University robotics courses and student clubs run escape races. Several small robots start inside an area with a pale floor, bounded by black tape 19 mm wide, and the first to find its way out wins. A distributor of teaching kits wants a small wheeled competition robot for these races. Students will put it together with hand tools, program it, crash it and repair it, so every worn or broken item must be replaceable singly.

The robot must see the boundary, seek light and feel what it runs into. Rivals steer by dark lines on the floor, and the rules let a robot mislead those that follow it. Spectators must be able to read the team's name.

It is used indoors and carried by hand. Cells are changed without tools, and one hand movement must cut all power. It must accept the courses' 6P6C serial leads and 2 x 5 ribbon plugs at 2.54 mm pitch.

This is a cheap product. The maker is a small teaching-equipment firm with printers, a lathe, a mill, sheet cutting and bending, wire forming and a soldering bench; moulders, casters, stampers and parts dealers are within reach.

| Need | Target or limit |
|---|---|
| Volume | 100 a year |
| Size in race trim | 350 long, 280 wide, 280 mm high at most |
| Mass, ready to run | 600 g at most |
| Movement | 0.1 m/s or more; turns on the spot |
| Supply | 6 V nominal, common cells; 2.5 h at 2.4 W |
| Floor joints | steps up to 2 mm |
| Contact ahead | felt over 125 mm width, left and right told apart; objects 70 mm or taller |
| Ground that misleads followers | 180 x 120 mm or more |
| Team's name | area of 65 x 45 mm or more, lower edge at least 170 mm up |

## Design

**1. What the floor and the weight ask of the drive**

I size for the full 600 g, or 5.9 N. The hardest case for the motors is all of it on the driven wheels with a friction of 1. On a 29 mm wheel radius, each of two wheels then slips at 5.9 / 2 x 0.029 = 0.085 N m. A drive that runs at 0.1 N m can always spin its tyres and won't stall against a wall.

**2. Two driven wheels and a tail caster**

A steered axle can't turn on the spot. Four driven wheels can, but they scrub and need two more motors or belts. I use two driven wheels on one axis and a 25 mm swivel caster 75 mm behind it. Cells and boards are centred 23 mm behind the axis, which keeps the caster loaded.

**3. Hobby servos, rebuilt as gearmotors**

A standard servo gives 0.1 N m running, 0.31 N m stalled and 260 degrees per second. Its motor alone gives 0.31 / 278 = 1.1 mN m, or perhaps 2 mN m before the gears' losses, so direct drive is out by a factor of 40 or more. The builder removes the servo's electronics and the output gear's stop tab, drills that gear's socket round and solders on two leads. The potentiometer stays as the gear's lower bearing.

- Speed: 4.54 rad/s x 0.029 m = 0.13 m/s.
- The wheel overhangs. With 3 N on it, the output bush carries 3 x 15.6 / 6.2 = 7.5 N on 6 x 2.6 mm, about 0.5 MPa. No outer bearing is needed.

The wheel is turned acrylic, 55 mm in diameter and 8.8 mm wide, with two 48 x 3 O-rings stretched on as tyres. Turning puts the horn's seat and both grooves on one axis. Four M1.6 screws hold it to a bought horn.

**4. A frame cut from one sheet**

At 100 a year a mould never pays, and printing the frame takes hours each. A folded metal tray would work, but the bends would set how parallel the servos stand, and it would need insulating from the boards. I laser cut eight pieces from 3 mm black acrylic: deck, two motor plates, two cross plates, caster plate, and a stop and a hoop for the cells. Tabs locate them and gap-filling cement joins them. The slots are 0.4 mm over size, because cast sheet varies in thickness.

The tightest spot is the servo mount. An M3 bolt at 0.15 N m pulls about 0.15 / (0.2 x 0.003) = 250 N. Two bolts press one lug onto roughly 70 mm² of acrylic at the end with the lead notch, about 7 MPa, where acrylic bears some 100 MPa in compression. Creep will ease the pull, but the wheel's 3 N needs only a few newtons of it. The bolt slots open into the servo's window, so no thin web is left to crack. Tapped steel plates behind the acrylic spread the pull and need no spanner.

**5. Seeing the boundary from 3 mm**

Four reflective sensors look down from 3 mm, inside their 0 to 5 mm working range. They stick to the back of the front cross plate, whose lower edge is 2.5 mm above the floor. That edge shields them from light ahead, passes a 2 mm joint, and is the skid if a hard stop dips the nose.

**6. Feeling left and right**

Two lever microswitches lie under the nose. Their levers are too short to guard the wheels, so a PET strip extends each one. Double-sided tape, 23 x 4 mm, holds the strip to its lever, so that a bent strip peels off by itself; a glued one would cost its switch too. The tips stand 72 mm either side of centre, beyond the wheels' 60 mm, and 55 mm above the floor. The switch bodies and tabs fill the middle, so the lever pivots are 38 mm apart.

**7. Cells as a drawer, the plug as the switch**

Four AA cells give 6 V. A box under the deck would have to share the space with the servos, so the flat holder lies on the deck, under the boards. It slides out sideways, over the wheel, whose top at 58 mm is below the deck. A hoop keeps it down. A 24 x 10 mm hook-and-loop pad at its inner end holds about 10 N against the loaded holder's 1.1 N. Its outer end stands 4 mm beyond the boards as a grip.

The holder's lead ends in a 5.5 x 2.1 mm plug. Pulling it cuts everything and saves a switch. A bench supply comes in by the same socket, on a lead with the same plug; on a terminal of its own it would stay live after the pull.

**8. Two stacked boards**

One board for everything would be about twice the area and would cover most of the deck, which leaves little room to reach the leads. Two boards of 64 x 80 mm stand on brass spacers, driver below and controller above, joined by two ribbons. The 25 mm lower spacers clear the hoop and leave a layer for wiring. Leads to the driver end in keyed plugs at its edges, so they come off with the controller in place. Two slots and a round hole in the deck pass the leads from below with their plugs on. No cable crosses a turning joint.

The bridge limits each motor to 0.74 A. A resettable fuse and reverse protection guard against student wiring.

**9. Misleading the followers**

The boundary is 19 mm black tape, so the best false boundary is the same tape. A lattice of it, 208 x 141 mm, trails on the floor. It has about 1.4 m of double strip, some 11 g, so its drag is about 0.1 N at most. A rigid grid would catch on joints. One strip climbs to the deck's tail and tows the rest.

A 1 mm spring-wire yard carries a streamer on each side, and a wire mast holds a card flag of 76 x 54 mm. The light sensor sits in a black tube on the controller, facing forward.

**Making**

- Laser: acrylic frame, card flag and encoder discs, hook-and-loop pads, PET strips (then bent warm).
- Lathe: wheels, light tube, brass spacers.
- Saw, drill and tap: steel nut plates.
- Wire bender: yard and mast, in stainless spring wire.
- Board work: FR4 boards, loaded and soldered.
- Bought: servos, horns, caster, switches, sensors, O-rings, cell holder, connectors, tape, fasteners.

**Assembly**

1. Cement the rear and caster plates between the motor plates, then slide in the front plate.
2. Convert the servos. Pass each through its window, leads first, and bolt it in.
3. Bolt on the caster and stick on the floor sensors.
4. Fit stop, hoop, spacers and bumpers to the deck, then cement it on.
5. Build the wheels and screw them to the servo splines.
6. Stack the boards, plug in the ribbons, bed the light tube on the controller, then plug in the driver's leads.
7. Add yard, streamers, lattice and flag.
8. Slide in the cells and plug in.

For service, wheels, servos, boards, caster and switches unscrew, and the bumper strips peel off. The cemented frame is the exception: a cracked plate has to be cut out. Screws with captive nuts must replace the cement, in a wider stop and hoop (the hoop's 6 mm legs can't hold a 5.5 mm nut); a crash test must show that the notched plates hold, the servos stay parallel and the strips' tape doesn't peel.

**Check against the brief**

| Target | Verdict |
|---|---|
| 100 a year, cheap | no moulds needed; cheapness isn't shown until parts and labour are costed, which must come before release |
| Hand tools | met: the steps above take screwdrivers, keys, spanners, scissors, cutters, a file, a drill, a soldering iron and a glue gun |
| Size | met: about 317 x 254 x 252 mm, over the streamers' trailing ends |
| 600 g | met: the parts as drawn add up to about 530 g; weigh the first one |
| 0.1 m/s | met: 0.13 m/s at 4.8 V, 0.12 m/s at 4.5 V, both unloaded; at 4.5 V it keeps 0.1 m/s up to about 3.7 N of drag, and the lattice adds 0.1 N |
| Turn on the spot | met, but the lattice's corners sweep a radius of 266 mm |
| 2.5 h at 2.4 W | missed with alkaline cells, which fall from 6 to 4.5 V: 1 Ah x 5.25 V / 2.4 W = 2.2 h; it needs lithium AA cells of about 3 Ah, which cost more and start near 7 V, so boards and run time are to be tested |
| 2 mm joints | met: 2.5 mm under the front edge, one joint at a time |
| Contact ahead | met for a wall, over 145 mm; missed for a narrow post in the middle 50 mm or so, which meets the nose, or a lever too near its pivot; a light bar across the nose must link both levers outboard of their pivots, with end play because they swing apart when pressed, and be tested for telling left from right |
| Objects of 70 mm | met: strips at 53 to 57 mm |
| Misleading ground | met: 208 x 141 mm at the outer strips, and 122 mm long between them, where the inner strips and their front cross strip reach up to the towing strip (8 mm further back they would leave 114 mm); that spares 2 mm for tape laid by hand; its effect on rivals is to be tested |
| Team's name | met: 76 x 54 mm, lower edge at 193 mm |
| Cells without tools | met |
| One movement cuts power | met by the plug, for the cells and for a bench supply alike, because both come in by the one barrel socket; there is no stop button |
| 6P6C and 2 x 5 plugs | met; the mast's foot blocks one header, which leaves one free on each board |
| Single replacement | missed for the cemented frame plates; met for wheels, servos, boards, caster, switches and bumper strips |

Two more weak spots stay open. The light sensor stands 0.8 mm out of its tube, so the tube blocks light from behind but doesn't narrow the view. It must sit back inside the tube's 5.1 mm bore, and a trial must then show that the robot finds a lamp. The wheels carry card discs for an encoder pattern, but no sensor reads them yet; either one is added for each wheel or the discs are left off.

The model below still lacks the screwed frame, the bar across the nose and the set-back light sensor, its encoder discs have no sensors, and its supply is laid out for alkaline cells; all five must be put right and tested before release.

design.py (build123d, millimetres) builds the pieces and their assembly, and ends with product, the parts list, where each made piece names the folder of its shop programs. Its other words: bodies: what moves as one, the first standing still; joins: how the copies of a body hold; joints: a tree, each at 0 in the pose drawn; couples: gears, screws, belts and cables; rolls: how it runs on the floor; cables: drawn only; order: each copy with the way it comes from, and how far; show: about six seconds of the product at work; along: threaded on before the wire is fixed; yearly: how many are made in a year; spec: the ratings, loads, sizes and flows of such a product; drives: what moves each axis. Part 1 of 3:

FILE: design.py
"""Skybot escape-race robot: two rebuilt hobby servos and a tail caster under an acrylic frame, two stacked boards
and the team's tape lattice, streamers, whiskers and flag. x runs to the right, y to the tail, z up."""
import math

from build123d import *


# Frame, in black acrylic sheet
SHEET, TAB_PLAY, TAB_LEAD = 3, 0.4, 0.5  # the slots take cast sheet that is 0.3 over; the cement fills the rest
DECK_Z, DECK_HALF, TAIL_Y = 60, 43, 68
DECK_TOP = DECK_Z + SHEET
NOSE_Y, NOSE_HALF, NOSE_R, SHOULDER_Y = -52, 39, 4, -42
FRAME_HALF = 39
SIDE_X = FRAME_HALF - SHEET / 2
SIDE_FRONT, SIDE_BOTTOM, SIDE_KNEE, SIDE_REAR, SIDE_TAIL_Z, SIDE_TOP_REAR = -28, 14, (46, 60), 92, 31, 84
DECK_TABS, TAB = (-12, 66), 12
CROSS_TAB_Z, REAR_CROSS_Y, REAR_CROSS_Z = 48, 41, 36
SIDE_WINDOWS = ((14, 50, 40, 10), (68, 50, 22, 10))  # y, z, length, height
APRON_HALF, APRON_Z, FRONT_WINDOW, REAR_WINDOW = 30, 2.5, (58, 26, 42), (56, 14, 48)  # windows: width, height, z
LEAD_HOLE, LEAD_HOLE_D = (-10, -13), 10
SENSOR_SLOT, MOTOR_SLOT = (-31, 4, 8, 20), (13, 70, 22, 8)  # x, y, width, length: each passes a lead with its plug on
M3_CLEAR, DOWEL, DOWEL_HOLE_D = 3.4, (3, 12), 3.3

# Standard hobby servo, Futaba S3003 size: the output axis is z, the motor lies toward +y
SERVO_W, SERVO_L, SERVO_MID, SERVO_WALL = 20, 40.4, 10.2, 1.1
LID_Z, CASE_Z, CEILING_Z, COVER_Z, BOSS_Z = 3.5, 21.5, 32.4, 34.2, 36
LUG_Z, LUG_T, LUG_SPAN, LUG_HOLES, LUG_HOLE_D = 26.6, 2.5, 55, (10, 48), 4.4
SERVO_WINDOW, WINDOW_R, LEAD_NOTCH = (41, 20.5), 1.5, 3  # the notch lets the motor leads through beside the case
NUT_PLATE, NUT_PLATE_EDGE, WASHER = (20, 8, 3), 3.5, (3.2, 7, 0.5)  # the plate's holes lie that far from the edge that faces the servo
NUT_PLATE_HOLES = [(side * LUG_HOLES[0] / 2, 0) for side in (-1, 1)]
CASE_SCREWS, POST_D, CASE_SCREW_Z = (15.6, 36), 4, 1.5
MESHES = ((0.25, 10, 62), (0.3, 10, 50), (0.4, 10, 35), (0.4, 16, 41))  # module, pinion, wheel: 278 to 1
SHIFT, BACKLASH = 0.35, 0.04
CENTRE_PIN_Y = MESHES[3][0] * (MESHES[3][1] + MESHES[3][2]) / 2
MOTOR_Y = CENTRE_PIN_Y + MESHES[0][0] * (MESHES[0][1] + MESHES[0][2]) / 2
GEAR_2_Z, GEAR_3_Z, GEAR_4_Z, OUTPUT_Z = (21.8, 23, 26.2), (24.8, 26, 29.6, 32.3), (26.3, 29.9, 32.3), (26.5, 29.7, 32.5)
PIN_D, RUN = 1.5, 0.06
CENTRE_PIN, OUTER_PIN, BRIDGE_Z = (20.3, 13), (24.3, 9), (23.4, 24.6, 26.4)  # pins: foot, length
MOTOR_D, MOTOR_Z, MOTOR_NOSE_D, MOTOR_TAG = 17, (4.5, 20), 4, (3, -5.5)
ARMATURE_D, ARMATURE_Z, MOTOR_SHAFT_D = 11.5, (9, 17), 1.2
SHAFT_D, BUSH_D, BUSH_Z = 6, 8, (32.6, 35.2)
POT, POT_SHAFT_D, POT_BOSS_D, POT_SOCKET = (12, 12, 5), 4, 6, 2.6
CASE_LIP = (0.6, 0.8)  # thickness, height
SPLINE_D, SPLINE_TEETH, SPLINE_Z = 5.9, 25, (36.2, 40.2)
HORN_D, HORN_T, HORN_PCD = 21, 2.5, 15
GROMMET = (5, 3)
SERVO_X = FRAME_HALF - LUG_Z

# Wheels
TYRE_BORE, TYRE_CORD, TYRE_PITCH, TYRE_BITE = 52, 3, 3.8, 0.1  # a 48 x 3 O-ring, stretched 8%, drawn with its free cord
AXLE_Z = TYRE_BORE / 2 + TYRE_CORD
WHEEL_D, WHEEL_W, WHEEL_BORE, WHEEL_CHAMFER = 55, 8.8, 6, 0.3
HORN_SEAT_D, HORN_SEAT, HEAD_RECESS_D, HEAD_RECESS, WHEEL_HOLE_D = 21.3, 3.8, 20.5, 2, 2
WHEEL_Z = SPLINE_Z[1] + HORN_T - HORN_SEAT
DISC_D, DISC_BORE, PAPER = 52, 21, 0.2

# Swivel caster, 25 mm
CASTER_Y, CASTER_H, CASTER_TRAIL, ROLLER_D, ROLLER_W, ROLLER_PIN = 75, 36, 10, 25, 12, 4
CASTER_BASE, CASTER_HOLES, CASTER_STEEL, CROWN_D, CROWN_Z, KINGPIN_D = 32, 24, 1, 19, 31, 6
CASTER_PLATE_L, CASTER_TAB = 34, 16

# Bumpers: V3 lever microswitches, holes 22.2 x 10.3, 37.8 long over their 4.8 mm tabs
SWITCH, SWITCH_HOLES, SWITCH_TAB = (27.8, 15.9, 10.3), (22.2, 10.3), (10, 0.5, 4.8)
END_TABS, COMMON_TAB, TAB_EYE_D, TAB_EYE_FROM = (-1, 4.5), (0, 10.8), 1.6, 3
TAB_GAP = 3
SWITCH_AT = (TAB_GAP / 2 + SWITCH_TAB[0] + SWITCH[0] / 2, -42.8)
SWITCH_Z = DECK_Z - SWITCH[2] / 2
LEVER_PIVOT, LEVER_ANGLE, LEVER_L, LEVER_T, LEVER_W, LEVER_SWING = (-6.5, -7), 12, 28, 0.5, 4, 8  # the swing gives the button its 1.2 to the click and 0.9 beyond
LEVER_DROP, BUTTON_AT = 1.5, 15.5
WHISKER_T, WHISKER_FROM, WHISKER_PATH, WHISKER_TAPE_T = 0.75, 3, [23, (17, 30), 23], 0.2
BAND_L, BAND_T, BANDS = 6.5, 0.5, (-2.5, 6, 14.5)

# Floor sensors: CNY70, behind the apron, which shields them and is the skid when the nose dips
SENSOR, SENSOR_GAP, SENSOR_XS, PAD_T = (7, 7, 6), 3, (-24, -7, 7, 24), 2
SENSOR_PAD = (58, 7)
SENSOR_Y = SIDE_FRONT + SHEET + PAD_T + SENSOR[1] / 2

# Four IEC LR6 cells in a flat holder, which slides on the bare deck through a hoop and butts on a hook-and-loop pad; its right end stands out as a grip
HOLDER, HOLDER_X, HOLDER_Y, HOLDER_WALL, HOLDER_TRAVEL = (62, 58, 13), 7, 23, 1.2, 70
HOLDER_PAD, HOLDER_STOP = (24, 10), (26, 13)  # 2.4 cm2 hold about 10 N, ten times the holder's weight
HOOP_X, HOOP_OPENING, HOOP_LEG, HOOP_TAB = 18, (63, 16.2), 6, 4
STOP_X = HOLDER_X - HOLDER[1] / 2 - PAD_T - SHEET / 2
HOOP_LEGS = [side * (HOOP_OPENING[0] + HOOP_LEG) / 2 for side in (-1, 1)]
CELL_D, CELL_L, BAY_D, CELL_PITCH, CELL_LIP, CONTACT_T = 14.3, 50.3, 14.6, 15.1, 0.35, 0.4
SPRING_WIRE, SPRING_PRESS = 0.5, 0.3
CELL_Z = HOLDER_WALL + CELL_D / 2
CONTACT_Y = HOLDER[1] / 2 - HOLDER_WALL
SPRING_L = 2 * (CONTACT_Y - CONTACT_T) - CELL_L

# Board stack
BOARD, BOARD_T, BOARD_Y, BOARD_HOLES, BOARD_HOLE_D = (64, 80), 1.6, 23, (56, 72), 3.2
LONG_SPACER, LONG_STUD, SHORT_SPACER, SHORT_STUD, SPACER_AF, SPACER_DRILL, SPACER_TAP = 25, 8, 15, 6, 5, 9, 7
STUD_RELIEF = (2.3, 1.5)
DRIVER_Z = DECK_TOP + LONG_SPACER
CONTROLLER_Z = DRIVER_Z + BOARD_T + SHORT_SPACER
DRIVER_TOP, CONTROLLER_TOP = DRIVER_Z + BOARD_T, CONTROLLER_Z + BOARD_T
PITCH, PIN, PIN_GRIP, LEG = 2.54, 0.64, 0.04, 2.9
HEADER_X, HEADER_W, HEADER_H, HEADER_WALL, HEADER_FLOOR, KEY_W = (3.1, 12), 20.3, 8.9, 1.2, 5.4, 4.5  # DIN 41651, ten ways
PLUG_X, RIBBON_PITCH, RIBBON_D = (16.5, 19.5), 1.27, 1.2
TERMINAL_PITCH, TERMINAL_W, TERMINAL_H, TERMINAL_MOUTH_Z = 5, 7, 10, 3.5
TERMINAL_WELL = (3.6, 2.3)  # diameter and depth round each screw's head
TERMINAL_SCREW = (2.5, 0.45, 2.5)  # diameter, pitch, length
PHONE, PHONE_PITCH, PHONE_WINDOW, PHONE_WIRE = (13, 12.2, 13), 1.02, (9, 6.4, 0.5), 0.45  # 6P6C modular socket, Wayconn MJEA-660
JACK, JACK_AXIS, JACK_BORE, JACK_PIN = (14.4, 9, 11), 6.5, 6.3, 2  # 5.5 x 2.1 barrel socket, CUI PJ-102A
SOCKET_L, SOCKET_H, SOCKET_PITCH = 9, 7, 2.5
CHIP, CHIP_ROWS = (7, 35, 5.2), 7.62
CAN_D, CAN_H, CAN_PITCH = 5, 11, 2
# Legs of each part (x, y, hole); a part's mouth faces its own +x
LEGS = {
    "Box header": [((i % 2 - 0.5) * PITCH, (2 - i // 2) * PITCH, 1) for i in range(10)],
    "Terminal": [(0, k * TERMINAL_PITCH / 2, 1.3) for k in (-1, 1)],
    "Phone socket": [(PHONE[0] / 2 - 10.84 + i % 2 * PITCH, (2.5 - i) * PHONE_PITCH, 0.9) for i in range(6)],
    "Power jack": [(JACK[0] / 2 - back, aside, 1.6) for back, aside in ((13.7, 0), (7.7, 0), (10.7, 4.7))],
    "Sensor socket": [(-3, k * SOCKET_PITCH, 1) for k in (-1, 0, 1)],
    "Lead socket": [(-3, k * SOCKET_PITCH / 2, 1) for k in (-1, 1)],
    "Capacitor": [(k * CAN_PITCH / 2, 0, 0.8) for k in (-1, 1)],
    "Jumper": [(0, k * PITCH, 1) for k in (-1, 0, 1)],
    "Microcontroller": [(side * CHIP_ROWS / 2, side * (i - 6.5) * PITCH, 0.8) for side in (-1, 1) for i in range(14)],
}
PEGS = {"Phone socket": [(PHONE[0] / 2 - 6, side * 6, 2.3) for side in (-1, 1)]}  # in unplated holes; they take the plug's push
# Parts by reference: piece, x and y from the board's middle, the way that the mouth faces
CONTROLLER_PARTS = {
    "J1": ("Power jack", -24.5, -23.2, 180), "J3": ("Terminal", 28.3, -19.7, 0),
    "J4": ("Phone socket", -25.3, 7.5, 180), "J5": ("Phone socket", -25.3, 23, 180),
    "J6": ("Box header", -8.3, 27, 90), "J7": ("Box header", 18.4, 16.6, 0), "J8": ("Box header", 12.5, 27, 90), "J9": ("Box header", -3, -26, 270),
    "J10": ("Jumper", -14, -18.2, 0), "U1": ("Microcontroller", 10.2, 2, 0), "C1": ("Capacitor", -17.5, -33, 0),
    "C5": ("Capacitor", -10.7, 21.6, 90), "C6": ("Capacitor", -11.6, 15.7, 90), "C7": ("Capacitor", -9.8, 9.6, 90), "C8": ("Capacitor", -12.6, 1.5, 90),
}
DRIVER_PARTS = {
    "J1": ("Lead socket", 27.3, -1, 0), "J2": ("Lead socket", 7.6, 35.3, 90), "J3": ("Lead socket", 18.2, 35.3, 90),
    "J4": ("Lead socket", 27.3, -22.2, 0), "J5": ("Lead socket", 27.3, -11.6, 0), "J6": ("Lead socket", -27.3, 18.5, 180),
    "J7": ("Box header", -8.3, 27, 90), "J8": ("Box header", 10.4, -26.5, 270), "J9": ("Box header", -10.4, -26.5, 270),
    **{f"J{10 + i}": ("Sensor socket", -27.3, -25.5 + 11 * i, 180) for i in range(4)},
}

BARREL_D, BARREL_BORE, BARREL_L, GRIP_D, GRIP_L, RELIEF_L = 5.5, 2.1, 9, 7, 20, 14
PLUG_TIP, PLUG_ANGLE, PLUG_LEAD_IN = (-35, -11, DECK_TOP + GRIP_D / 2), 56, 18

# Light sensor in its tube, and the taped lead (x, y, z, width, height at each station)
TUBE_D, TUBE_L, TUBE_CONE, TUBE_TIP_D, TUBE_BORE, TUBE_BORE_L, LDR_SEAT_D, LDR_D, LDR_T = 14, 31, 11, 7.5, 10, 19, 5.1, 5, 2.4
TUBE_AT = (CONTROLLER_PARTS["U1"][1], 24, CONTROLLER_TOP + CHIP[2] + TUBE_D / 2)
SLEEVE_BORE = (6, 4)
SLEEVE = [(*TUBE_AT, 13, 12), (6, 34, 120, 14, 9), (-1, 44, 122, 16, 7), (-7, 55, 123, 17, 6), (-15, 64, 121, 16, 6), (-24, 70, 113, 13, 7),
          (-29, 72, 101, 11, 8), (-33, 72, 91, 12, 9), (-37, 70, 82, 15, 11), (-42, 65, 74, 12, 9)]

TAPE_W, LAYER, WIRE_D, WIRE_R = 19, 0.15, 1, 5
TAPE_T = 2 * LAYER
WRAP_R = WIRE_D / 2 + 0.02
LATTICE_PITCH, LATTICE_FRONT, LATTICE_REAR, LATTICE_ROWS, LATTICE_Z = 63, 104, 245, (132.5, 182, 235.5), 0.4
LATTICE_W = 3 * LATTICE_PITCH + TAPE_W
LATTICE_XS = [(k - 1.5) * LATTICE_PITCH for k in range(4)]
HUMP_H, HUMP_ANGLE, HUMP_R = 7, 35, 12
BRIDLE_ANGLES, BRIDLE_R, BRIDLE_STEEP, BRIDLE_TOP, BRIDLE_LEAN = (65, 45), 8, 38, 72, 12
YARD_Y, YARD_TAPE_L, RIDGE_ANGLE = -35.5, 78, 20
YARD_HALF = [(47.5, 0, 0), (49, -8.5, -17), (84, -10.5, -20), (102, -5, -29), (121, -6, -29.5)]
STREAMER_W, STREAMER_PATH, STREAMER_FROM, STREAMER_TILT = 17, [5, (188, WRAP_R), 40, (8, 300), 22], 11, 3
BINDING_L, BINDING_D = 16, (3, 4.5)
MAST, MAST_BED = [(0, 0, 0), (0, 0, 43), (-4, 0, 74), (7, 3, 139)], 3
MAST_FOOT = (CONTROLLER_PARTS["J8"][1] - PITCH / 2, BOARD_Y + CONTROLLER_PARTS["J8"][2] + HEADER_FLOOR + MAST_BED / 2, CONTROLLER_TOP + HEADER_WALL)
FLAG, FLAG_ANGLE, FLAG_GAP, MAST_BINDING_L, MAST_BINDING_D = (76, 54), 128, 2, 10, (3, 6)

BELOW, ABOVE = (Align.CENTER, Align.CENTER, Align.MAX), (Align.CENTER, Align.CENTER, Align.MIN)


def sin(angle):
    return math.sin(math.radians(angle))


def cos(angle):
    return math.cos(math.radians(angle))


def grid(dx, dy, x=0, y=0):
    return [(x + i * dx / 2, y + j * dy / 2) for j in (-1, 1) for i in (-1, 1)]


def level(z):
    return Plane.XY.offset(z)


def turned(*outline):
    """A solid of revolution about z from its (radius, z) outline."""
    with BuildPart() as body:
        with BuildSketch(Plane.XZ):
            Polygon(*outline, align=None)
        revolve(axis=Axis.Z)
    return body.part


# ---------------------------------------------------------------- frame

def tab_outline(width):
    """A tab that stands one sheet high on the x axis, with lead-in chamfers."""
    with BuildSketch() as tab:
        Rectangle(width, SHEET, align=(Align.CENTER, Align.MIN))
        chamfer(tab.vertices().group_by(Axis.Y)[-1], TAB_LEAD)
    return tab.sketch


def switch_holes(corner):
    """The bumper switches' screws, at their front inner corners (-1), or their dowels, at the rear outer ones (1)."""
    return [(side * (SWITCH_AT[0] + corner * SWITCH_HOLES[0] / 2), SWITCH_AT[1] + corner * SWITCH_HOLES[1] / 2) for side in (-1, 1)]


def make_deck():
    with BuildPart() as deck:
        with BuildSketch() as plan:
            with BuildLine():
                half = [(NOSE_HALF, NOSE_Y), (NOSE_HALF, SHOULDER_Y), (DECK_HALF, SHOULDER_Y + DECK_HALF - NOSE_HALF), (DECK_HALF, TAIL_Y)]
                Polyline(*[(-x, y) for x, y in half[::-1]], *half)
                CenterArc((0, TAIL_Y), DECK_HALF, 0, 180)
            make_face()
            fillet([v for v in plan.vertices() if v.Y < 0], NOSE_R)
            with Locations(*[(side * SIDE_X, y) for side in (-1, 1) for y in DECK_TABS]):
                Rectangle(SHEET + TAB_PLAY, TAB + TAB_PLAY, mode=Mode.SUBTRACT)
            with Locations((STOP_X, HOLDER_Y)):
                Rectangle(SHEET + TAB_PLAY, TAB + TAB_PLAY, mode=Mode.SUBTRACT)
            with Locations(*[(HOOP_X, HOLDER_Y + y) for y in HOOP_LEGS]):
                Rectangle(SHEET + TAB_PLAY, HOOP_TAB + TAB_PLAY, mode=Mode.SUBTRACT)
            with Locations(*grid(*BOARD_HOLES, 0, BOARD_Y), *switch_holes(-1)):
                Circle(M3_CLEAR / 2, mode=Mode.SUBTRACT)
            with Locations(*switch_holes(1)):  # under the yard's tape
                Circle(DOWEL_HOLE_D / 2, mode=Mode.SUBTRACT)
            with Locations(LEAD_HOLE):
                Circle(LEAD_HOLE_D / 2, mode=Mode.SUBTRACT)
            for x, y, width, length in (SENSOR_SLOT, MOTOR_SLOT):
                with Locations((x, y)):
                    SlotOverall(max(width, length), min(width, length), rotation=90 * (length > width), mode=Mode.SUBTRACT)
        extrude(amount=SHEET, dir=(0, 0, 1))
    return deck.part


def make_motor_plate():
    """Drawn flat: its x is the robot's y, its y the height."""
    tab = tab_outline(TAB)
    with BuildPart() as plate:
        with BuildSketch() as side:
            Polygon((SIDE_FRONT, SIDE_BOTTOM), (SIDE_KNEE[0], SIDE_BOTTOM), (SIDE_KNEE[1], SIDE_TAIL_Z), (SIDE_REAR, SIDE_TAIL_Z),
                    (SIDE_REAR, CASTER_H + 2 * SHEET), (SIDE_TOP_REAR, DECK_Z), (SIDE_FRONT, DECK_Z), align=None)
            fillet([v for v in side.vertices() if v.X > 0 and v.Y < DECK_Z], SHEET)
            with Locations(*[(y, DECK_Z) for y in DECK_TABS]):
                add(tab)
            with Locations((SERVO_MID, AXLE_Z)):
                RectangleRounded(*SERVO_WINDOW, WINDOW_R, mode=Mode.SUBTRACT)
                with GridLocations(0, LUG_HOLES[0], 1, 2):  # the bolts' slots open into the window and leave no thin web
                    SlotCenterToCenter(LUG_HOLES[1], M3_CLEAR, mode=Mode.SUBTRACT)
                Rectangle(SERVO_WINDOW[0] / 2 + LEAD_NOTCH, LUG_HOLES[0], align=(Align.MAX, Align.CENTER), mode=Mode.SUBTRACT)
            with Locations((SIDE_FRONT, CROSS_TAB_Z)):
                Rectangle(2 * SHEET, TAB + TAB_PLAY, mode=Mode.SUBTRACT)
            with Locations((REAR_CROSS_Y + SHEET / 2, CROSS_TAB_Z)):
                Rectangle(SHEET + TAB_PLAY, TAB + TAB_PLAY, mode=Mode.SUBTRACT)
            with Locations((CASTER_Y, CASTER_H + SHEET / 2)):
                Rectangle(CASTER_TAB + TAB_PLAY, SHEET + TAB_PLAY, mode=Mode.SUBTRACT)
            for y, z, length, height in SIDE_WINDOWS:
                with Locations((y, z)):
                    SlotOverall(length, height, mode=Mode.SUBTRACT)
        extrude(amount=SHEET)
    return plate.part


def cross_plate(bottom, window, apron):
    tab, half = tab_outline(TAB), FRAME_HALF - SHEET
    with BuildPart() as plate:
        with BuildSketch() as face:
            with Locations((0, bottom)):
                Rectangle(2 * half, DECK_Z - bottom, align=(Align.CENTER, Align.MIN))
            if apron:
                Polygon((-half, bottom), (-APRON_HALF, APRON_Z), (APRON_HALF, APRON_Z), (half, bottom), align=None)
                fillet(face.vertices().group_by(Axis.Y)[0], SHEET)
            with Locations(*[Location((side * half, CROSS_TAB_Z), -90 * side) for side in (-1, 1)]):
                add(tab)
            with Locations((0, window[2])):
                RectangleRounded(window[0], window[1], NOSE_R, mode=Mode.SUBTRACT)
        extrude(amount=SHEET)
    return plate.part


def make_sensor_plate():
    return cross_plate(SIDE_BOTTOM, FRONT_WINDOW, apron=True)


def make_rear_plate():
    return cross_plate(REAR_CROSS_Z, REAR_WINDOW, apron=False)


def make_caster_plate():
    tab, half = tab_outline(CASTER_TAB), FRAME_HALF - SHEET
    with BuildPart() as plate:
        with BuildSketch():
            Rectangle(2 * half, CASTER_PLATE_L)
            with Locations(*[Location((side * half, 0), -90 * side) for side in (-1, 1)]):
                add(tab)
            with GridLocations(CASTER_HOLES, CASTER_HOLES, 2, 2):
                Circle(M3_CLEAR / 2, mode=Mode.SUBTRACT)
        extrude(amount=SHEET)
    return plate.part


def make_holder_stop():
    """Stands on the deck and carries the cell holder's pad."""
    tab = tab_outline(TAB)
    with BuildPart() as stop:
        with BuildSketch() as face:
            Rectangle(*HOLDER_STOP, align=(Align.CENTER, Align.MIN))
            fillet(face.vertices().group_by(Axis.Y)[-1], WINDOW_R)
            add(tab, rotation=180)
        extrude(amount=SHEET)
    return stop.part


def make_holder_hoop():
    """Guides the cell holder, keeps it down, and keeps the wiring off the cells."""
    tab, (width, height) = tab_outline(HOOP_TAB), HOOP_OPENING
    with BuildPart() as hoop:
        with BuildSketch() as face:
            Rectangle(width + 2 * HOOP_LEG, height + SHEET, align=(Align.CENTER, Align.MIN))
            fillet(face.vertices().group_by(Axis.Y)[-1], NOSE_R)
            RectangleRounded(width, 2 * height, WINDOW_R, mode=Mode.SUBTRACT)
            with Locations(*[Location((x, 0), 180) for x in HOOP_LEGS]):
                add(tab)
        extrude(amount=SHEET)
    return hoop.part


def make_nut_plate():
    """Tapped M3 for both bolts of a servo lug: it needs no spanner, and spreads their pull over the acrylic."""
    with BuildPart() as plate:
        with BuildSketch():
            with Locations((0, -NUT_PLATE_EDGE)):
                Rectangle(*NUT_PLATE[:2], align=(Align.CENTER, Align.MIN))
            with Locations(*NUT_PLATE_HOLES):
                Circle(1.5, mode=Mode.SUBTRACT)
        extrude(amount=NUT_PLATE[2])
    return plate.part


def spacer(length, stud_length):
    """Hexagon M3 spacer: tapped at the top, a stud below."""
    neck, relief = STUD_RELIEF
    stud = turned((0, 0), (neck / 2, 0), (neck / 2, -relief), (1.5, -relief), (1.5, 0.4 - stud_length), (1.1, -stud_length), (0, -stud_length))
    hole = turned((0, length), (0, length - SPACER_DRILL - 0.75), (1.25, length - SPACER_DRILL), (1.25, length - SPACER_TAP), (1.5, length - SPACER_TAP), (1.5, length))
    with BuildPart() as post:
        with BuildSketch():
            RegularPolygon(SPACER_AF / 2, 6, major_radius=False)
        extrude(amount=length)
        add(stud)
        add(hole, mode=Mode.SUBTRACT)
    return post.part


def make_long_spacer():
    return spacer(LONG_SPACER, LONG_STUD)


def make_short_spacer():
    return spacer(SHORT_SPACER, SHORT_STUD)


def pad(size, thickness):
    with BuildPart() as patch:
        with BuildSketch():
            RectangleRounded(*size, 1)
        extrude(amount=thickness)
    return patch.part


def make_holder_pad():
    return pad(HOLDER_PAD, PAD_T / 2)


def make_sensor_pad():
    return pad(SENSOR_PAD, PAD_T)


# ---------------------------------------------------------------- servo

def gear_outline(module, teeth, shift, phase):
    """Involute teeth, 20 degrees; the middle of one tooth points along phase."""
    pitch = module * teeth / 2
    base, tip, root = pitch * cos(20), pitch + module * (0.95 + shift), pitch - module * (1.25 - shift)
    involute = lambda r: math.tan(a := math.acos(min(base / r, 1))) - a
    thickness = module * (math.pi / 2 + 2 * shift * sin(20) / cos(20)) - BACKLASH / 2
    half = lambda r: math.degrees(thickness / 2 / pitch + involute(pitch) - involute(r))
    foot = max(base, root)
    flank = (foot, (foot + tip) / 2, tip)
    with BuildSketch() as wheel:
        with BuildLine():
            for k in range(teeth):
                at = lambda r, side, n=k: Vector(r, 0).rotate(Axis.Z, phase + n * 360 / teeth + side * half(r))
                for side in (-1, 1):
                    ThreePointArc(*[at(r, side) for r in flank])
                    if root < foot:
                        Line(at(root, side), at(foot, side))
                Line(at(tip, -1), at(tip, 1))
                Line(at(root, 1), at(root, -1, k + 1))
        make_face()
    return wheel.sketch


def pinion(mesh, toward):
    module, teeth, _ = MESHES[mesh]
    return gear_outline(module, teeth, SHIFT, toward)


def gear_wheel(mesh, toward):
    module, _, teeth = MESHES[mesh]
    return gear_outline(module, teeth, -SHIFT, toward + 180 / teeth)


def compound_gear(stages, hub=None):
    """Toothed stages (outline, from, to) on one bore."""
    with BuildPart() as gear:
        for outline, z0, z1 in stages:
            extrude(level(z0) * outline, z1 - z0, dir=(0, 0, 1))
        if hub:
            add(hub)
        Cylinder((PIN_D + RUN) / 2, 2 * BOSS_Z, mode=Mode.SUBTRACT)
    return gear.part


def make_second_gear():
    return compound_gear([(gear_wheel(0, 90), *GEAR_2_Z[:2]), (pinion(1, 90), *GEAR_2_Z[1:])])


def make_third_gear():
    z0, z1, z2, z3 = GEAR_3_Z
    toothed = compound_gear([(gear_wheel(1, 270), z0, z1), (pinion(2, 270), z2, z3)], turned((0, z1), (4, z1), (4, z2), (0, z2)))
    with BuildPart() as gear:
        add(toothed)
        with Locations((0, 0, BRIDGE_Z[2] + 0.1)):
            Cylinder(2.3, 2, align=BELOW, mode=Mode.SUBTRACT)
    return gear.part


def make_fourth_gear():
    return compound_gear([(pinion(3, 270), *GEAR_4_Z[:2]), (gear_wheel(2, 90), *GEAR_4_Z[1:])])


def spline_outline(play):
    """Futaba output spline: 25 teeth, 5.9 across."""
    with BuildSketch() as spline:
        Polygon(*[Vector(SPLINE_D / 2 - 0.3 * (k % 2) + play, 0).rotate(Axis.Z, 180 * k / SPLINE_TEETH) for k in range(2 * SPLINE_TEETH)], align=None)
    return spline.sketch


def make_output_gear():
    """As converted: its stop tab is cut off and its socket drilled round, so that it turns without end on the potentiometer's shaft."""
    z0, z1, z2 = OUTPUT_Z
    teeth, spline = gear_wheel(3, 90), spline_outline(0)
    shaft = turned((0, z1), (3.7, z1), (3.7, z2), (SHAFT_D / 2, z2), (SHAFT_D / 2, SPLINE_Z[0]), (0, SPLINE_Z[0]))
    with BuildPart() as gear:
        extrude(level(z0) * teeth, z1 - z0, dir=(0, 0, 1))
        add(shaft)
        extrude(level(SPLINE_Z[0]) * spline, SPLINE_Z[1] - SPLINE_Z[0], dir=(0, 0, 1))
        with Locations((0, 0, z0)):
            Cylinder((POT_SHAFT_D + RUN) / 2, POT_SOCKET, align=ABOVE, mode=Mode.SUBTRACT)
        with Locations((0, 0, SPLINE_Z[1])):
            Cylinder(0.85, 8.5, align=BELOW, mode=Mode.SUBTRACT)
    return gear.part


def case_shell(z0, z1, room_z0, room_z1):
    """A length of the servo's case, hollow from room_z0 to room_z1 between its four screw posts."""
    with BuildPart() as shell:
        with BuildSketch(level(z0)), Locations((0, SERVO_MID)):
            RectangleRounded(SERVO_W, SERVO_L, 1)
        extrude(amount=z1 - z0)
        with BuildSketch(level(room_z0)), Locations((0, SERVO_MID)):
            Rectangle(SERVO_W - 2 * SERVO_WALL, SERVO_L - 2 * SERVO_WALL)
            with GridLocations(*CASE_SCREWS, 2, 2):
                RectangleRounded(POST_D, POST_D, 1.9, mode=Mode.SUBTRACT)
            with GridLocations(CASE_SCREWS[0] + POST_D / 2, CASE_SCREWS[1] + POST_D / 2, 2, 2):
                Rectangle(POST_D / 2, POST_D / 2, mode=Mode.SUBTRACT)
        extrude(amount=room_z1 - room_z0, mode=Mode.SUBTRACT)
    return shell.part


def case_lip(foot, parting):
    """Stands inside the walls, between the screw posts, and pilots the next part of the case."""
    (thick, high), room = CASE_LIP, (SERVO_W - 2 * SERVO_WALL, SERVO_L - 2 * SERVO_WALL)
    with BuildPart() as lip:
        with BuildSketch(level(foot)), Locations((0, SERVO_MID)):
            Rectangle(*room)
            Rectangle(room[0] - 2 * thick, room[1] - 2 * thick, mode=Mode.SUBTRACT)
            with GridLocations(*CASE_SCREWS, 2, 2):
                Rectangle(POST_D + thick, POST_D + thick, mode=Mode.SUBTRACT)
            with Locations((0, -room[1] / 2)):
                Rectangle(GROMMET[0] + 2, 4 * thick, mode=Mode.SUBTRACT)
        extrude(amount=parting + high - foot)
    return lip.part


CASE_POSTS = grid(*CASE_SCREWS, 0, SERVO_MID)
GROMMET_Y = SERVO_MID - (SERVO_L - SERVO_WALL) / 2


def make_servo_bottom():
    shell, lip = case_shell(0, LID_Z, SERVO_WALL, LID_Z), case_lip(SERVO_WALL, LID_Z)
    with BuildPart() as bottom:
        add(shell)
        add(lip)
        with Locations((0, MOTOR_Y + 4, SERVO_WALL)):  # holds the motor up in its seat
            Box(8, 1.2, MOTOR_Z[0] - SERVO_WALL, align=ABOVE)
        with Locations(*CASE_POSTS):
            Cylinder(0.9, LID_Z, align=ABOVE, mode=Mode.SUBTRACT)
            Cylinder(1.7, CASE_SCREW_Z, align=ABOVE, mode=Mode.SUBTRACT)
        with Locations((0, GROMMET_Y, LID_Z)):
            Box(GROMMET[0], SERVO_WALL, GROMMET[1], mode=Mode.SUBTRACT)
    return bottom.part


def make_servo_case():
    shell, lip = case_shell(LID_Z, CASE_Z, LID_Z, MOTOR_Z[1]), case_lip(CASE_Z, CASE_Z)
    bridge = turned((0, CASE_Z), (4, CASE_Z), (4, BRIDGE_Z[1]), (2, BRIDGE_Z[1]), (2, BRIDGE_Z[2]), (0, BRIDGE_Z[2]))
    with BuildPart() as case:
        add(shell)
        add(lip)
        with Locations((0, 0, CASE_Z)):  # the output gear rides on this boss
            Cylinder(POT_BOSS_D / 2, OUTPUT_Z[0] - 0.1 - CASE_Z, align=ABOVE)
        with Locations((0, 0, MOTOR_Z[1])):  # the potentiometer's well, and the hole for its shaft
            Box(SERVO_W - SERVO_WALL, POT[1] / 2, POT[2], align=BELOW)
            Box(*POT, align=BELOW, mode=Mode.SUBTRACT)
            Cylinder(POT_SHAFT_D / 2, OUTPUT_Z[0], align=ABOVE, mode=Mode.SUBTRACT)
        with Locations((0, MOTOR_Y)):  # the third gear's pin stands on a bridge over the motor pinion
            add(bridge)
            Cylinder(MOTOR_NOSE_D / 2, BRIDGE_Z[0], align=ABOVE, mode=Mode.SUBTRACT)
        with Locations((0, MOTOR_Y - 0.8, CASE_Z)):
            Box(10, 5, BRIDGE_Z[0] - CASE_Z, align=(Align.CENTER, Align.MAX, Align.MIN), mode=Mode.SUBTRACT)
        with Locations((0, CENTRE_PIN_Y, GEAR_2_Z[0] - 0.1)):
            Cylinder(2, GEAR_2_Z[0] - MOTOR_Z[1], align=BELOW)
        with Locations((0, CENTRE_PIN_Y - 1, MOTOR_Z[1])):  # rib that beds the motor
            Box(SERVO_W - SERVO_WALL, 5, 6, align=BELOW)
        with Locations((0, MOTOR_Y, MOTOR_Z[1])):
            Cylinder(MOTOR_D / 2, 6, align=BELOW, mode=Mode.SUBTRACT)
        with Locations((0, CENTRE_PIN_Y, CENTRE_PIN[0]), (0, MOTOR_Y, OUTER_PIN[0])):
            Cylinder(PIN_D / 2, 4, align=ABOVE, mode=Mode.SUBTRACT)
        with Locations(*CASE_POSTS):
            Cylinder(0.9, CASE_Z, align=ABOVE, mode=Mode.SUBTRACT)
        with Locations((0, GROMMET_Y, LID_Z)):
            Box(GROMMET[0], SERVO_WALL, GROMMET[1], mode=Mode.SUBTRACT)
    return case.part


def make_servo_cover():
    shell = case_shell(CASE_Z, COVER_Z, CASE_Z, CEILING_Z)
    boss = turned((0, COVER_Z), (8.5, COVER_Z), (8, COVER_Z + 0.8), (6.5, COVER_Z + 0.8), (6, BOSS_Z), (0, BOSS_Z))
    with BuildPart() as cover:
        add(shell)
        chamfer(cover.edges().group_by(Axis.Z)[-1], 0.6)
        add(boss)
        with BuildSketch(level(LUG_Z)), Locations((0, SERVO_MID)):
            RectangleRounded(SERVO_W - 1.5, LUG_SPAN, 2)
            Rectangle(SERVO_W, SERVO_L - SERVO_WALL, mode=Mode.SUBTRACT)
            with GridLocations(*LUG_HOLES, 2, 2):
                Circle(LUG_HOLE_D / 2, mode=Mode.SUBTRACT)
        extrude(amount=LUG_T)
        with BuildSketch(Plane.YZ):  # gussets
            for end in (-1, 1):
                y, z = SERVO_MID + end * SERVO_L / 2, LUG_Z + LUG_T
                Polygon(*[(y, z), (y + 6 * end, z), (y, z + 2.5)][::end], align=None)
        extrude(amount=0.7, both=True)
        Cylinder(BUSH_D / 2, BUSH_Z[1], align=ABOVE, mode=Mode.SUBTRACT)
        Cylinder(SHAFT_D / 2 + 0.3, BOSS_Z, align=ABOVE, mode=Mode.SUBTRACT)
        with Locations((0, CENTRE_PIN_Y), (0, MOTOR_Y)):
            Cylinder(PIN_D / 2, sum(OUTER_PIN), align=ABOVE, mode=Mode.SUBTRACT)
        with Locations(*CASE_POSTS):
            Cylinder(0.8, CASE_Z + 7, align=ABOVE, mode=Mode.SUBTRACT)
    return cover.part


def make_potentiometer():
    """Out of circuit, its legs cropped; its shaft stays as the output gear's lower bearing."""
    with BuildPart() as pot:
        with Locations((0, 0, MOTOR_Z[1])):
            Box(*POT, align=BELOW)
            Cylinder(POT_SHAFT_D / 2, OUTPUT_Z[0] + POT_SOCKET - 0.2 - MOTOR_Z[1], align=ABOVE)
        chamfer(pot.edges().group_by(Axis.Z)[-1], 0.3)
        with Locations((0, 1 - POT[1] / 2, MOTOR_Z[1] - POT[2])), GridLocations(PITCH, 0, 3, 1):
            Box(0.8, 0.3, 2, align=BELOW)
    return pot.part


def make_motor():
    """Can, ring magnet and brush cap."""
    (z0, z1), r, bore, gap = MOTOR_Z, MOTOR_D / 2, (MOTOR_SHAFT_D + RUN) / 2, ARMATURE_D / 2 + 0.3
    can = turned((0, z0), (r, z0), (r, z1 - 0.5), (r - 0.5, z1), (MOTOR_NOSE_D / 2, z1), (MOTOR_NOSE_D / 2, z1 + 1.3), (bore, z1 + 1.3), (bore, z1 - 1),
                 (r - 0.7, z1 - 1), (r - 0.7, ARMATURE_Z[1] + 1), (gap, ARMATURE_Z[1] + 1), (gap, z0 + 2), (bore, z0 + 2), (bore, z0 + 1), (0, z0 + 1))
    with BuildPart() as motor:
        add(can)
        with Locations(*[(side * MOTOR_TAG[0], MOTOR_TAG[1], z0) for side in (-1, 1)]):
            Box(1.6, 0.4, 2.4, align=BELOW)
    return motor.part


def make_rotor():
    """Shaft, commutator, three wound poles and the pinion."""
    teeth, foot = pinion(0, 270), MOTOR_Z[0] + 1.05
    with BuildPart() as rotor:
        with BuildSketch(level(ARMATURE_Z[0])):
            Circle(ARMATURE_D / 2)
            with PolarLocations(ARMATURE_D / 2, 3):
                Rectangle(7, 1.2, mode=Mode.SUBTRACT)
        extrude(amount=ARMATURE_Z[1] - ARMATURE_Z[0])
        with Locations((0, 0, ARMATURE_Z[0])):
            Cylinder(1.5, 2.4, align=BELOW)
        with Locations((0, 0, foot)):
            Cylinder(MOTOR_SHAFT_D / 2, CASE_Z - foot, align=ABOVE)
        extrude(level(CASE_Z - 0.1) * teeth, BRIDGE_Z[0] - CASE_Z - 0.1, dir=(0, 0, 1))
    return rotor.part


def gear_pin(length):
    return turned((0, 0), (PIN_D / 2 - 0.15, 0), (PIN_D / 2, 0.15), (PIN_D / 2, length - 0.15), (PIN_D / 2 - 0.15, length), (0, length))


def make_centre_pin():
    return gear_pin(CENTRE_PIN[1])


def make_outer_pin():
    return gear_pin(OUTER_PIN[1])


def make_output_bush():
    return turned(((SHAFT_D + RUN) / 2, BUSH_Z[0]), (BUSH_D / 2, BUSH_Z[0]), (BUSH_D / 2, BUSH_Z[1]), ((SHAFT_D + RUN) / 2, BUSH_Z[1]))


def make_grommet():
    with BuildPart() as grommet:
        Box(GROMMET[0], SERVO_WALL, GROMMET[1])
        for side, thick in ((1, 0.6), (-1, 0.2)):
            with Locations((0, side * (SERVO_WALL + thick) / 2)):
                Box(GROMMET[0] + 1.5, thick, GROMMET[1] + 1)
        with BuildSketch(Plane.XZ):
            SlotOverall(3, 1.4)
        extrude(amount=2, both=True, mode=Mode.SUBTRACT)
    return grommet.part


def make_horn():
    top, spline = SPLINE_Z[1] + HORN_T, spline_outline(0.02)
    disc = turned((1.2, SPLINE_Z[0] + 0.3), (4.5, SPLINE_Z[0] + 0.3), (4.5, SPLINE_Z[1]), (HORN_D / 2, SPLINE_Z[1]), (HORN_D / 2, top - 0.3), (HORN_D / 2 - 0.3, top), (1.2, top))
    with BuildPart() as horn:
        add(disc)
        extrude(level(SPLINE_Z[0]) * spline, SPLINE_Z[1] - SPLINE_Z[0], dir=(0, 0, 1), mode=Mode.SUBTRACT)
        with PolarLocations(HORN_PCD / 2, 4):
            Cylinder(0.85, top, align=ABOVE, mode=Mode.SUBTRACT)
    return horn.part


# ---------------------------------------------------------------- wheels and caster

GROOVE_Z = [WHEEL_W / 2 + k * TYRE_PITCH / 2 for k in (-1, 1)]
GROOVE_R = (TYRE_BORE + TYRE_CORD) / 2 + TYRE_BITE


def make_wheel():
    """The inner face lies on z = 0; the horn pilots in its seat."""
    r, c, web = WHEEL_D / 2, WHEEL_CHAMFER, WHEEL_W - HEAD_RECESS
    with BuildPart() as wheel:
        with BuildSketch(Plane.XZ):
            Polygon((HORN_SEAT_D / 2 + c, 0), (r, 0), (r, WHEEL_W), (HEAD_RECESS_D / 2 + c, WHEEL_W), (HEAD_RECESS_D / 2, WHEEL_W - c), (HEAD_RECESS_D / 2, web),
                    (WHEEL_BORE / 2, web), (WHEEL_BORE / 2, HORN_SEAT), (HORN_SEAT_D / 2, HORN_SEAT), (HORN_SEAT_D / 2, c), align=None)
            with Locations(*[(GROOVE_R, z) for z in GROOVE_Z]):
                Circle(TYRE_CORD / 2, mode=Mode.SUBTRACT)
        revolve(axis=Axis.Z)
        with PolarLocations(HORN_PCD / 2, 4):
            Cylinder(WHEEL_HOLE_D / 2, WHEEL_W, align=ABOVE, mode=Mode.SUBTRACT)
    return wheel.part


def make_tyre():
    with BuildPart() as tyre:
        Torus((TYRE_BORE + TYRE_CORD) / 2, TYRE_CORD / 2)
    return tyre.part


def make_encoder_disc():
    with BuildPart() as disc:
        with BuildSketch():
            Circle(DISC_D / 2)
            Circle(DISC_BORE / 2, mode=Mode.SUBTRACT)
        extrude(amount=PAPER)
    return disc.part


def make_caster_base():
    """Top plate, upper race and riveted kingpin; the floor is z = 0."""
    under, crown = CASTER_H - CASTER_STEEL, CROWN_Z - CASTER_STEEL
    race = turned((0, under), (CROWN_D / 2, under), (CROWN_D / 2 - 1, CROWN_Z + 2.05), (KINGPIN_D / 2, CROWN_Z + 2.05), (KINGPIN_D / 2, crown - 0.05),
                  (KINGPIN_D / 2 + 2, crown - 0.05), (KINGPIN_D / 2 + 1, crown - 1.2), (0, crown - 1.2))
    with BuildPart() as base:
        with BuildSketch(level(under)):
            RectangleRounded(CASTER_BASE, CASTER_BASE, 4)
            with GridLocations(CASTER_HOLES, CASTER_HOLES, 2, 2):
                Circle(M3_CLEAR / 2, mode=Mode.SUBTRACT)
        extrude(amount=CASTER_STEEL)
        add(race)
    return base.part


def make_caster_fork():
    inner, under = ROLLER_W / 2 + 0.3, CROWN_Z - CASTER_STEEL
    crown = turned((KINGPIN_D / 2 + 0.05, under), (CROWN_D / 2, under), (CROWN_D / 2, CROWN_Z + 1), (CROWN_D / 2 - 1, CROWN_Z + 2), (KINGPIN_D / 2 + 0.05, CROWN_Z + 2))
    with BuildPart() as fork:
        with BuildSketch(Plane.YZ.offset(inner), Plane.YZ.offset(-inner - CASTER_STEEL)):
            Polygon((-6, under), (CASTER_TRAIL - 3.5, ROLLER_D / 2 - 2), (CASTER_TRAIL + 4, ROLLER_D / 2), (CASTER_TRAIL + 2, under - 8), (6, under), align=None)
            with Locations((CASTER_TRAIL, ROLLER_D / 2)):
                Circle(4)
        extrude(amount=CASTER_STEEL)
        add(crown)
        with Locations((0, CASTER_TRAIL, ROLLER_D / 2)):
            Cylinder(ROLLER_PIN / 2, ROLLER_W + 1, rotation=(0, 90, 0))
            with Locations(*[(side * (inner + CASTER_STEEL + 0.4), 0) for side in (-1, 1)]):
                Cylinder(3, 0.8, rotation=(0, 90, 0))
    return fork.part


def make_caster_roller():
    with BuildPart() as roller:
        Cylinder(ROLLER_D / 2, ROLLER_W)
        fillet(roller.edges().filter_by(GeomType.CIRCLE), 2.5)
        Cylinder(ROLLER_PIN / 2 + 0.05, ROLLER_W, mode=Mode.SUBTRACT)
    return roller.part


# ---------------------------------------------------------------- bumpers and sensors

LEVER_AT = Location(LEVER_PIVOT, -LEVER_ANGLE)
# The eyes of the closing and the common tab, where the leads are soldered
SWITCH_TAGS = [(TAB_EYE_FROM - SWITCH[0] / 2 - SWITCH_TAB[0], END_TABS[1]), (TAB_EYE_FROM + COMMON_TAB[0] - SWITCH_TAB[0], COMMON_TAB[1])]


def plunger_outline(play):
    """The button and its collar, just past the lever's middle."""
    with BuildSketch() as button:
        with Locations((BUTTON_AT, -LEVER_DROP)):
            Rectangle(3 + 2 * play, 6 + play, align=(Align.CENTER, Align.MIN))
        with Locations((BUTTON_AT, 6 - LEVER_DROP)):
            Rectangle(5 + 2 * play, 1, align=(Align.CENTER, Align.MIN))
    return button.sketch


def make_switch():
    """Drawn as the right one, about its middle; the left one lies turned over."""
    button = plunger_outline(0.9)
    with BuildPart() as switch:
        with BuildSketch() as plan:
            RectangleRounded(*SWITCH[:2], 2.8)
            with Locations(*[(k * SWITCH_HOLES[0] / 2, k * SWITCH_HOLES[1] / 2) for k in (-1, 1)]):
                Circle(1.55, mode=Mode.SUBTRACT)
        extrude(amount=SWITCH[2] / 2, both=True)
        with Locations(COMMON_TAB):  # the common tab leaves the back and is cranked toward the other two
            Box(SWITCH_TAB[1], COMMON_TAB[1] - SWITCH[1] / 2, SWITCH_TAB[2], align=(Align.MAX, Align.MAX, Align.CENTER))
        with Locations(*[(-SWITCH[0] / 2, y) for y in END_TABS], COMMON_TAB):
            Box(*SWITCH_TAB, align=(Align.MAX, Align.CENTER, Align.CENTER))
            with Locations((TAB_EYE_FROM - SWITCH_TAB[0], 0)):
                Cylinder(TAB_EYE_D / 2, 2 * SWITCH_TAB[1], rotation=(90, 0, 0), mode=Mode.SUBTRACT)
        with BuildSketch():
            add(LEVER_AT * button)
            with Locations(LEVER_AT * Pos(BUTTON_AT, 6 - LEVER_DROP)):
                Rectangle(7.6, 1 + BUTTON_AT * sin(LEVER_SWING) + 0.3, align=(Align.CENTER, Align.MIN))
            with Locations(LEVER_PIVOT):
                Circle(2.4)
        extrude(amount=LEVER_W / 2 + 0.1, both=True, mode=Mode.SUBTRACT)
        with Locations(LEVER_PIVOT):
            Cylinder(0.55, LEVER_W + 4, mode=Mode.SUBTRACT)
    return switch.part


def make_switch_lever():
    with BuildPart() as lever:
        with BuildSketch():
            with Locations((0, -LEVER_DROP)):
                Rectangle(LEVER_L, LEVER_T, align=(Align.MIN, Align.MAX))
            with Locations((0, -1)):
                Rectangle(1, 2)
        extrude(amount=LEVER_W / 2, both=True)
        Cylinder(0.5, LEVER_W + 3.8)
    return lever.part


def make_switch_button():
    outline = plunger_outline(0)
    with BuildPart() as button:
        extrude(outline, LEVER_W / 2, both=True)
    return button.part


def make_floor_sensor():
    """Its two windows look down from z = 0; the four legs are sleeved."""
    with BuildPart() as sensor:
        Box(*SENSOR, align=ABOVE)
        with Locations((-1.6, 0), (1.6, 0)):
            Cylinder(1.3, 0.6, align=ABOVE, mode=Mode.SUBTRACT)
        with Locations((0, 0, SENSOR[2])), GridLocations(PITCH, PITCH, 2, 2):
            Cylinder(0.8, 5, align=ABOVE)
    return sensor.part


def make_light_tube():
    """Shades the light sensor, which looks out of its tip at z = TUBE_L."""
    point = (TUBE_BORE - LDR_SEAT_D) / 2 * sin(31) / cos(31)
    return turned((TUBE_BORE / 2, 0), (TUBE_D / 2, 0), (TUBE_D / 2, TUBE_L - TUBE_CONE), (TUBE_TIP_D / 2, TUBE_L), (LDR_SEAT_D / 2, TUBE_L),
                  (LDR_SEAT_D / 2, TUBE_BORE_L + point), (TUBE_BORE / 2, TUBE_BORE_L))


def make_light_sensor():
    with BuildPart() as cell:
        Cylinder(LDR_D / 2, LDR_T, align=ABOVE)
        with Locations((-1.2, 0), (1.2, 0)):
            Cylinder(0.25, 8, align=BELOW)
    return cell.part


def sleeve_planes():
    """A plane across the taped lead at each of its stations."""
    spots, planes, across = [Vector(row[:3]) for row in SLEEVE], [], Vector(1, 0, 0)
    for k, spot in enumerate(spots):
        way = (spots[min(k + 1, len(spots) - 1)] - spots[k - 1]).normalized() if k else Vector(0, 1, 0)
        across = (across - way * across.dot(way)).normalized()
        planes.append(Plane(spot, across, way))
    return planes


def make_lead_wrap():
    planes = sleeve_planes()
    with BuildPart() as wrap:
        for sizes, mode in (([row[3:] for row in SLEEVE], Mode.ADD), ([SLEEVE_BORE] * len(SLEEVE), Mode.SUBTRACT)):
            for plane, (width, height) in zip(planes, sizes):
                with BuildSketch(plane):
                    Ellipse(width / 2, height / 2)
            loft(mode=mode)
    return wrap.part


# ---------------------------------------------------------------- supply

CELL_XS = [(k - 1.5) * CELL_PITCH for k in range(4)]


def make_cell_holder():
    with BuildPart() as holder:
        with BuildSketch():
            RectangleRounded(*HOLDER[:2], 1)
        extrude(amount=HOLDER[2])
        with Locations(*[(x, 0, HOLDER_WALL + BAY_D / 2) for x in CELL_XS]):
            Cylinder(BAY_D / 2, 2 * CONTACT_Y, rotation=(90, 0, 0), mode=Mode.SUBTRACT)
        with Locations(*[(x, 0, CELL_Z) for x in CELL_XS]):  # each cell snaps in past the lips of its trough
            Box(CELL_D - 2 * CELL_LIP, 2 * CONTACT_Y, HOLDER[2], align=ABOVE, mode=Mode.SUBTRACT)
        with Locations(*[(0, y, CELL_Z - 3.5) for y in (-CONTACT_Y + 8, CONTACT_Y - 8)]):
            Box(3 * CELL_PITCH, 16, HOLDER[2], align=ABOVE, mode=Mode.SUBTRACT)
        with Locations(*[(x, -HOLDER[1] / 2, CELL_Z) for x in (CELL_XS[0], CELL_XS[3])]):  # the leads leave here
            Cylinder(1.1, 2 * HOLDER_WALL, rotation=(90, 0, 0), mode=Mode.SUBTRACT)
    return holder.part


def make_cell():
    r = CELL_D / 2
    return turned((0, 0), (r - 0.4, 0), (r, 0.5), (r, CELL_L - 1.7), (r - 0.4, CELL_L - 1.2), (2.55, CELL_L - 1.2), (2.55, CELL_L), (0, CELL_L))


def contact(length):
    with BuildPart() as strip:
        with BuildSketch():
            SlotCenterToCenter(length, 6) if length else Circle(3)
        extrude(amount=CONTACT_T)
    return strip.part


def make_cell_link():
    return contact(CELL_PITCH)


def make_cell_tag():
    return contact(0)


def make_cell_spring():
    """Conical coil, drawn a little into the cell that it presses."""
    height = SPRING_L + SPRING_PRESS - SPRING_WIRE
    with BuildPart() as spring:
        with BuildLine():
            coil = Helix(height / 4, height, 2.7, (0, 0, SPRING_WIRE / 2), cone_angle=-14, mode=Mode.PRIVATE)
            for k in range(8):
                part = [(k + i / 4) / 8 for i in range(5)]
                Spline(*[coil @ u for u in part], tangents=[coil % part[0], coil % part[-1]])
        with BuildSketch(Plane(coil @ 0, z_dir=coil % 0)):
            Circle(SPRING_WIRE / 2)
        sweep()
    return spring.part


def make_plug_barrel():
    """The tip is at z = 0."""
    return turned((BARREL_BORE / 2, 0), (BARREL_D / 2 - 0.4, 0), (BARREL_D / 2, -0.4), (BARREL_D / 2, -BARREL_L), (0, -BARREL_L), (0, 0.5 - BARREL_L), (BARREL_BORE / 2, 0.5 - BARREL_L))


def make_plug_grip():
    end = -BARREL_L - GRIP_L
    body = turned((0, -BARREL_L), (GRIP_D / 2 - 0.4, -BARREL_L), (GRIP_D / 2, -BARREL_L - 0.4), (GRIP_D / 2, end + 1), (2.4, end), (2.4, end - RELIEF_L),
                  (1.9, end - RELIEF_L), (1.9, end - RELIEF_L + 3), (0, end - RELIEF_L + 3))
    with BuildPart() as grip:
        add(body)
        with BuildSketch(*[level(end - RELIEF_L * k / 5) for k in range(1, 6)]):
            Circle(3.1)
            Circle(2.2, mode=Mode.SUBTRACT)
        extrude(amount=1.6)
    return grip.part

# ---------------------------------------------------------------- boards and their connectors

def legs_of(part, legs=LEGS):
    """Where the legs, or the pegs, of a placed part pass through its board, with their holes."""
    piece, x, y, angle = part
    return [(x + u * cos(angle) - v * sin(angle), y + u * sin(angle) + v * cos(angle), hole) for u, v, hole in legs.get(piece, [])]


def bare_board(parts):
    with BuildPart() as board:
        with BuildSketch():
            Rectangle(*BOARD)
            with GridLocations(*BOARD_HOLES, 2, 2):
                Circle(BOARD_HOLE_D / 2, mode=Mode.SUBTRACT)
            for holes in filter(None, [legs_of(part, legs) for part in parts.values() for legs in (LEGS, PEGS)]):
                with Locations(*[hole[:2] for hole in holes]):
                    Circle(holes[0][2] / 2, mode=Mode.SUBTRACT)
        extrude(amount=BOARD_T)
    return board.part


def make_controller_board():
    return bare_board(CONTROLLER_PARTS)


def make_driver_board():
    return bare_board(DRIVER_PARTS)


def leg_outline(legs):
    with BuildSketch() as outline:
        for x, y, hole in legs:
            with Locations((x, y)):
                Circle(hole / 2 - 0.1)
    return outline.sketch


HEADER_PINS = [(x, y, HEADER_H / 2 - x) for x, y, _ in LEGS["Box header"]]


def make_box_header():
    x0, x1 = HEADER_X
    with BuildPart() as header:
        with Locations((x0, 0)):
            Box(x1 - x0, HEADER_W, HEADER_H, align=(Align.MIN, Align.CENTER, Align.MIN))
        with Locations((HEADER_FLOOR, 0, HEADER_WALL)):
            Box(x1, HEADER_W - 2 * HEADER_WALL, HEADER_H - 2 * HEADER_WALL, align=(Align.MIN, Align.CENTER, Align.MIN), mode=Mode.SUBTRACT)
            Box(x1, KEY_W, HEADER_H, align=(Align.MIN, Align.CENTER, Align.MIN), mode=Mode.SUBTRACT)
        with Locations(*[(x0, y, z) for _, y, z in HEADER_PINS]):
            Box(x1, PIN, PIN, mode=Mode.SUBTRACT)
    return header.part


def header_pin(x):
    h, z, tip = PIN / 2, HEADER_H / 2 - x, HEADER_X[1] - 0.7
    with BuildPart() as pin:
        with BuildSketch(Plane.XZ) as bent:
            Polygon((x - h, -LEG), (x + h, -LEG), (x + h, z - h), (tip, z - h), (tip, z + h), (x - h, z + h), align=None)
            fillet(bent.vertices().group_by(Axis.X)[0].sort_by(Axis.Y)[-1], PIN)
        extrude(amount=h, both=True)
    return pin.part


def make_upper_pin():
    return header_pin(-PITCH / 2)


def make_lower_pin():
    return header_pin(PITCH / 2)


PLUG_H, RIBBON_W = HEADER_H - 2 * HEADER_WALL - 0.2, 10 * RIBBON_PITCH


def make_ribbon_plug():
    """Ten-way IDC socket with its key and strain relief, drawn as it sits in its header."""
    with BuildPart() as plug:
        with Locations((HEADER_FLOOR, 0, HEADER_H / 2)):
            Box(PLUG_X[1] - HEADER_FLOOR, HEADER_W - 2 * HEADER_WALL - 0.4, PLUG_H, align=(Align.MIN, Align.CENTER, Align.CENTER))
            Box(HEADER_X[1] - HEADER_FLOOR, KEY_W - 0.6, HEADER_H / 2 - 0.2, align=(Align.MIN, Align.CENTER, Align.MIN))
        with Locations((PLUG_X[0], 0, HEADER_H / 2)):
            Box(RIBBON_D, RIBBON_W, PLUG_H, align=(Align.MIN, Align.CENTER, Align.CENTER), mode=Mode.SUBTRACT)
        with Locations(*[(HEADER_FLOOR, y, z) for _, y, z in HEADER_PINS]):
            Box(HEADER_X[1] - HEADER_FLOOR, PIN - PIN_GRIP, PIN, align=(Align.MIN, Align.CENTER, Align.CENTER), mode=Mode.SUBTRACT)
    return plug.part


def make_ribbon_end():
    """The ribbon where it doubles back over its plug and runs down under the strain relief."""
    x0, x1, top = HEADER_X[1] + 1, PLUG_X[0] + RIBBON_D, (HEADER_H + PLUG_H) / 2
    with BuildPart() as end:
        with BuildSketch(Plane.XZ) as side:
            Polygon((x0, top), (PLUG_X[0], top), (PLUG_X[0], top - PLUG_H), (x1, top - PLUG_H), (x1, top + 1.6), (x0, top + 1.6), align=None)
            fillet(side.vertices().group_by(Axis.Y)[-1], 1.4)
        extrude(amount=RIBBON_W / 2, both=True)
        with Locations(*[(0, (k - 4) * RIBBON_PITCH, top + 1.6) for k in range(9)]):
            Box(2 * PLUG_X[1], 0.3, 0.3, rotation=(45, 0, 0), mode=Mode.SUBTRACT)
    return end.part


def terminal(piece):
    ways, legs = [leg[:2] for leg in LEGS[piece]], leg_outline(LEGS[piece])
    with BuildPart() as block:
        Box(TERMINAL_W, len(ways) * TERMINAL_PITCH, TERMINAL_H, align=ABOVE)
        chamfer(block.edges().filter_by(Axis.Y).group_by(Axis.Z)[-1], 3, 0.9, reference=None)
        extrude(legs, -LEG)
        with Locations(*ways):
            with Locations((0, 0, TERMINAL_H)):
                CounterBoreHole(TERMINAL_SCREW[0] / 2, TERMINAL_WELL[0] / 2, TERMINAL_WELL[1], TERMINAL_H - TERMINAL_MOUTH_Z)
            with Locations((TERMINAL_W / 2, 0, TERMINAL_MOUTH_Z)):
                Box(TERMINAL_W / 2, 3, 3, align=(Align.MAX, Align.CENTER, Align.CENTER), mode=Mode.SUBTRACT)
    return block.part


def make_terminal():
    return terminal("Terminal")


def make_terminal_screw():
    (well, depth), slot = TERMINAL_WELL, 0.6
    with BuildPart() as screw:
        Cylinder(well / 2 - 0.1, depth - 0.5, align=ABOVE)
        chamfer(screw.edges().group_by(Axis.Z)[-1], 0.2)
        with Locations((0, 0, depth / 2)):
            Box(slot, well, depth, align=ABOVE, mode=Mode.SUBTRACT)
        Cylinder(TERMINAL_SCREW[0] / 2, TERMINAL_SCREW[2], align=BELOW)
    return screw.part


def make_phone_socket():
    legs = leg_outline(LEGS["Phone socket"] + PEGS["Phone socket"])
    with BuildPart() as socket:
        Box(*PHONE, align=ABOVE)
        extrude(legs, -LEG)
        with Locations((PHONE[0] / 2, 0, PHONE[2] - 1.8)):
            for width, height in ((9.9, 6.8), (6.3, 8.6), (4, 10)):
                Box(11, width, height, align=(Align.MAX, Align.CENTER, Align.MAX), mode=Mode.SUBTRACT)
        with Locations((0, 0, PHONE[2])):
            Box(*PHONE_WINDOW, align=BELOW, mode=Mode.SUBTRACT)
    return socket.part
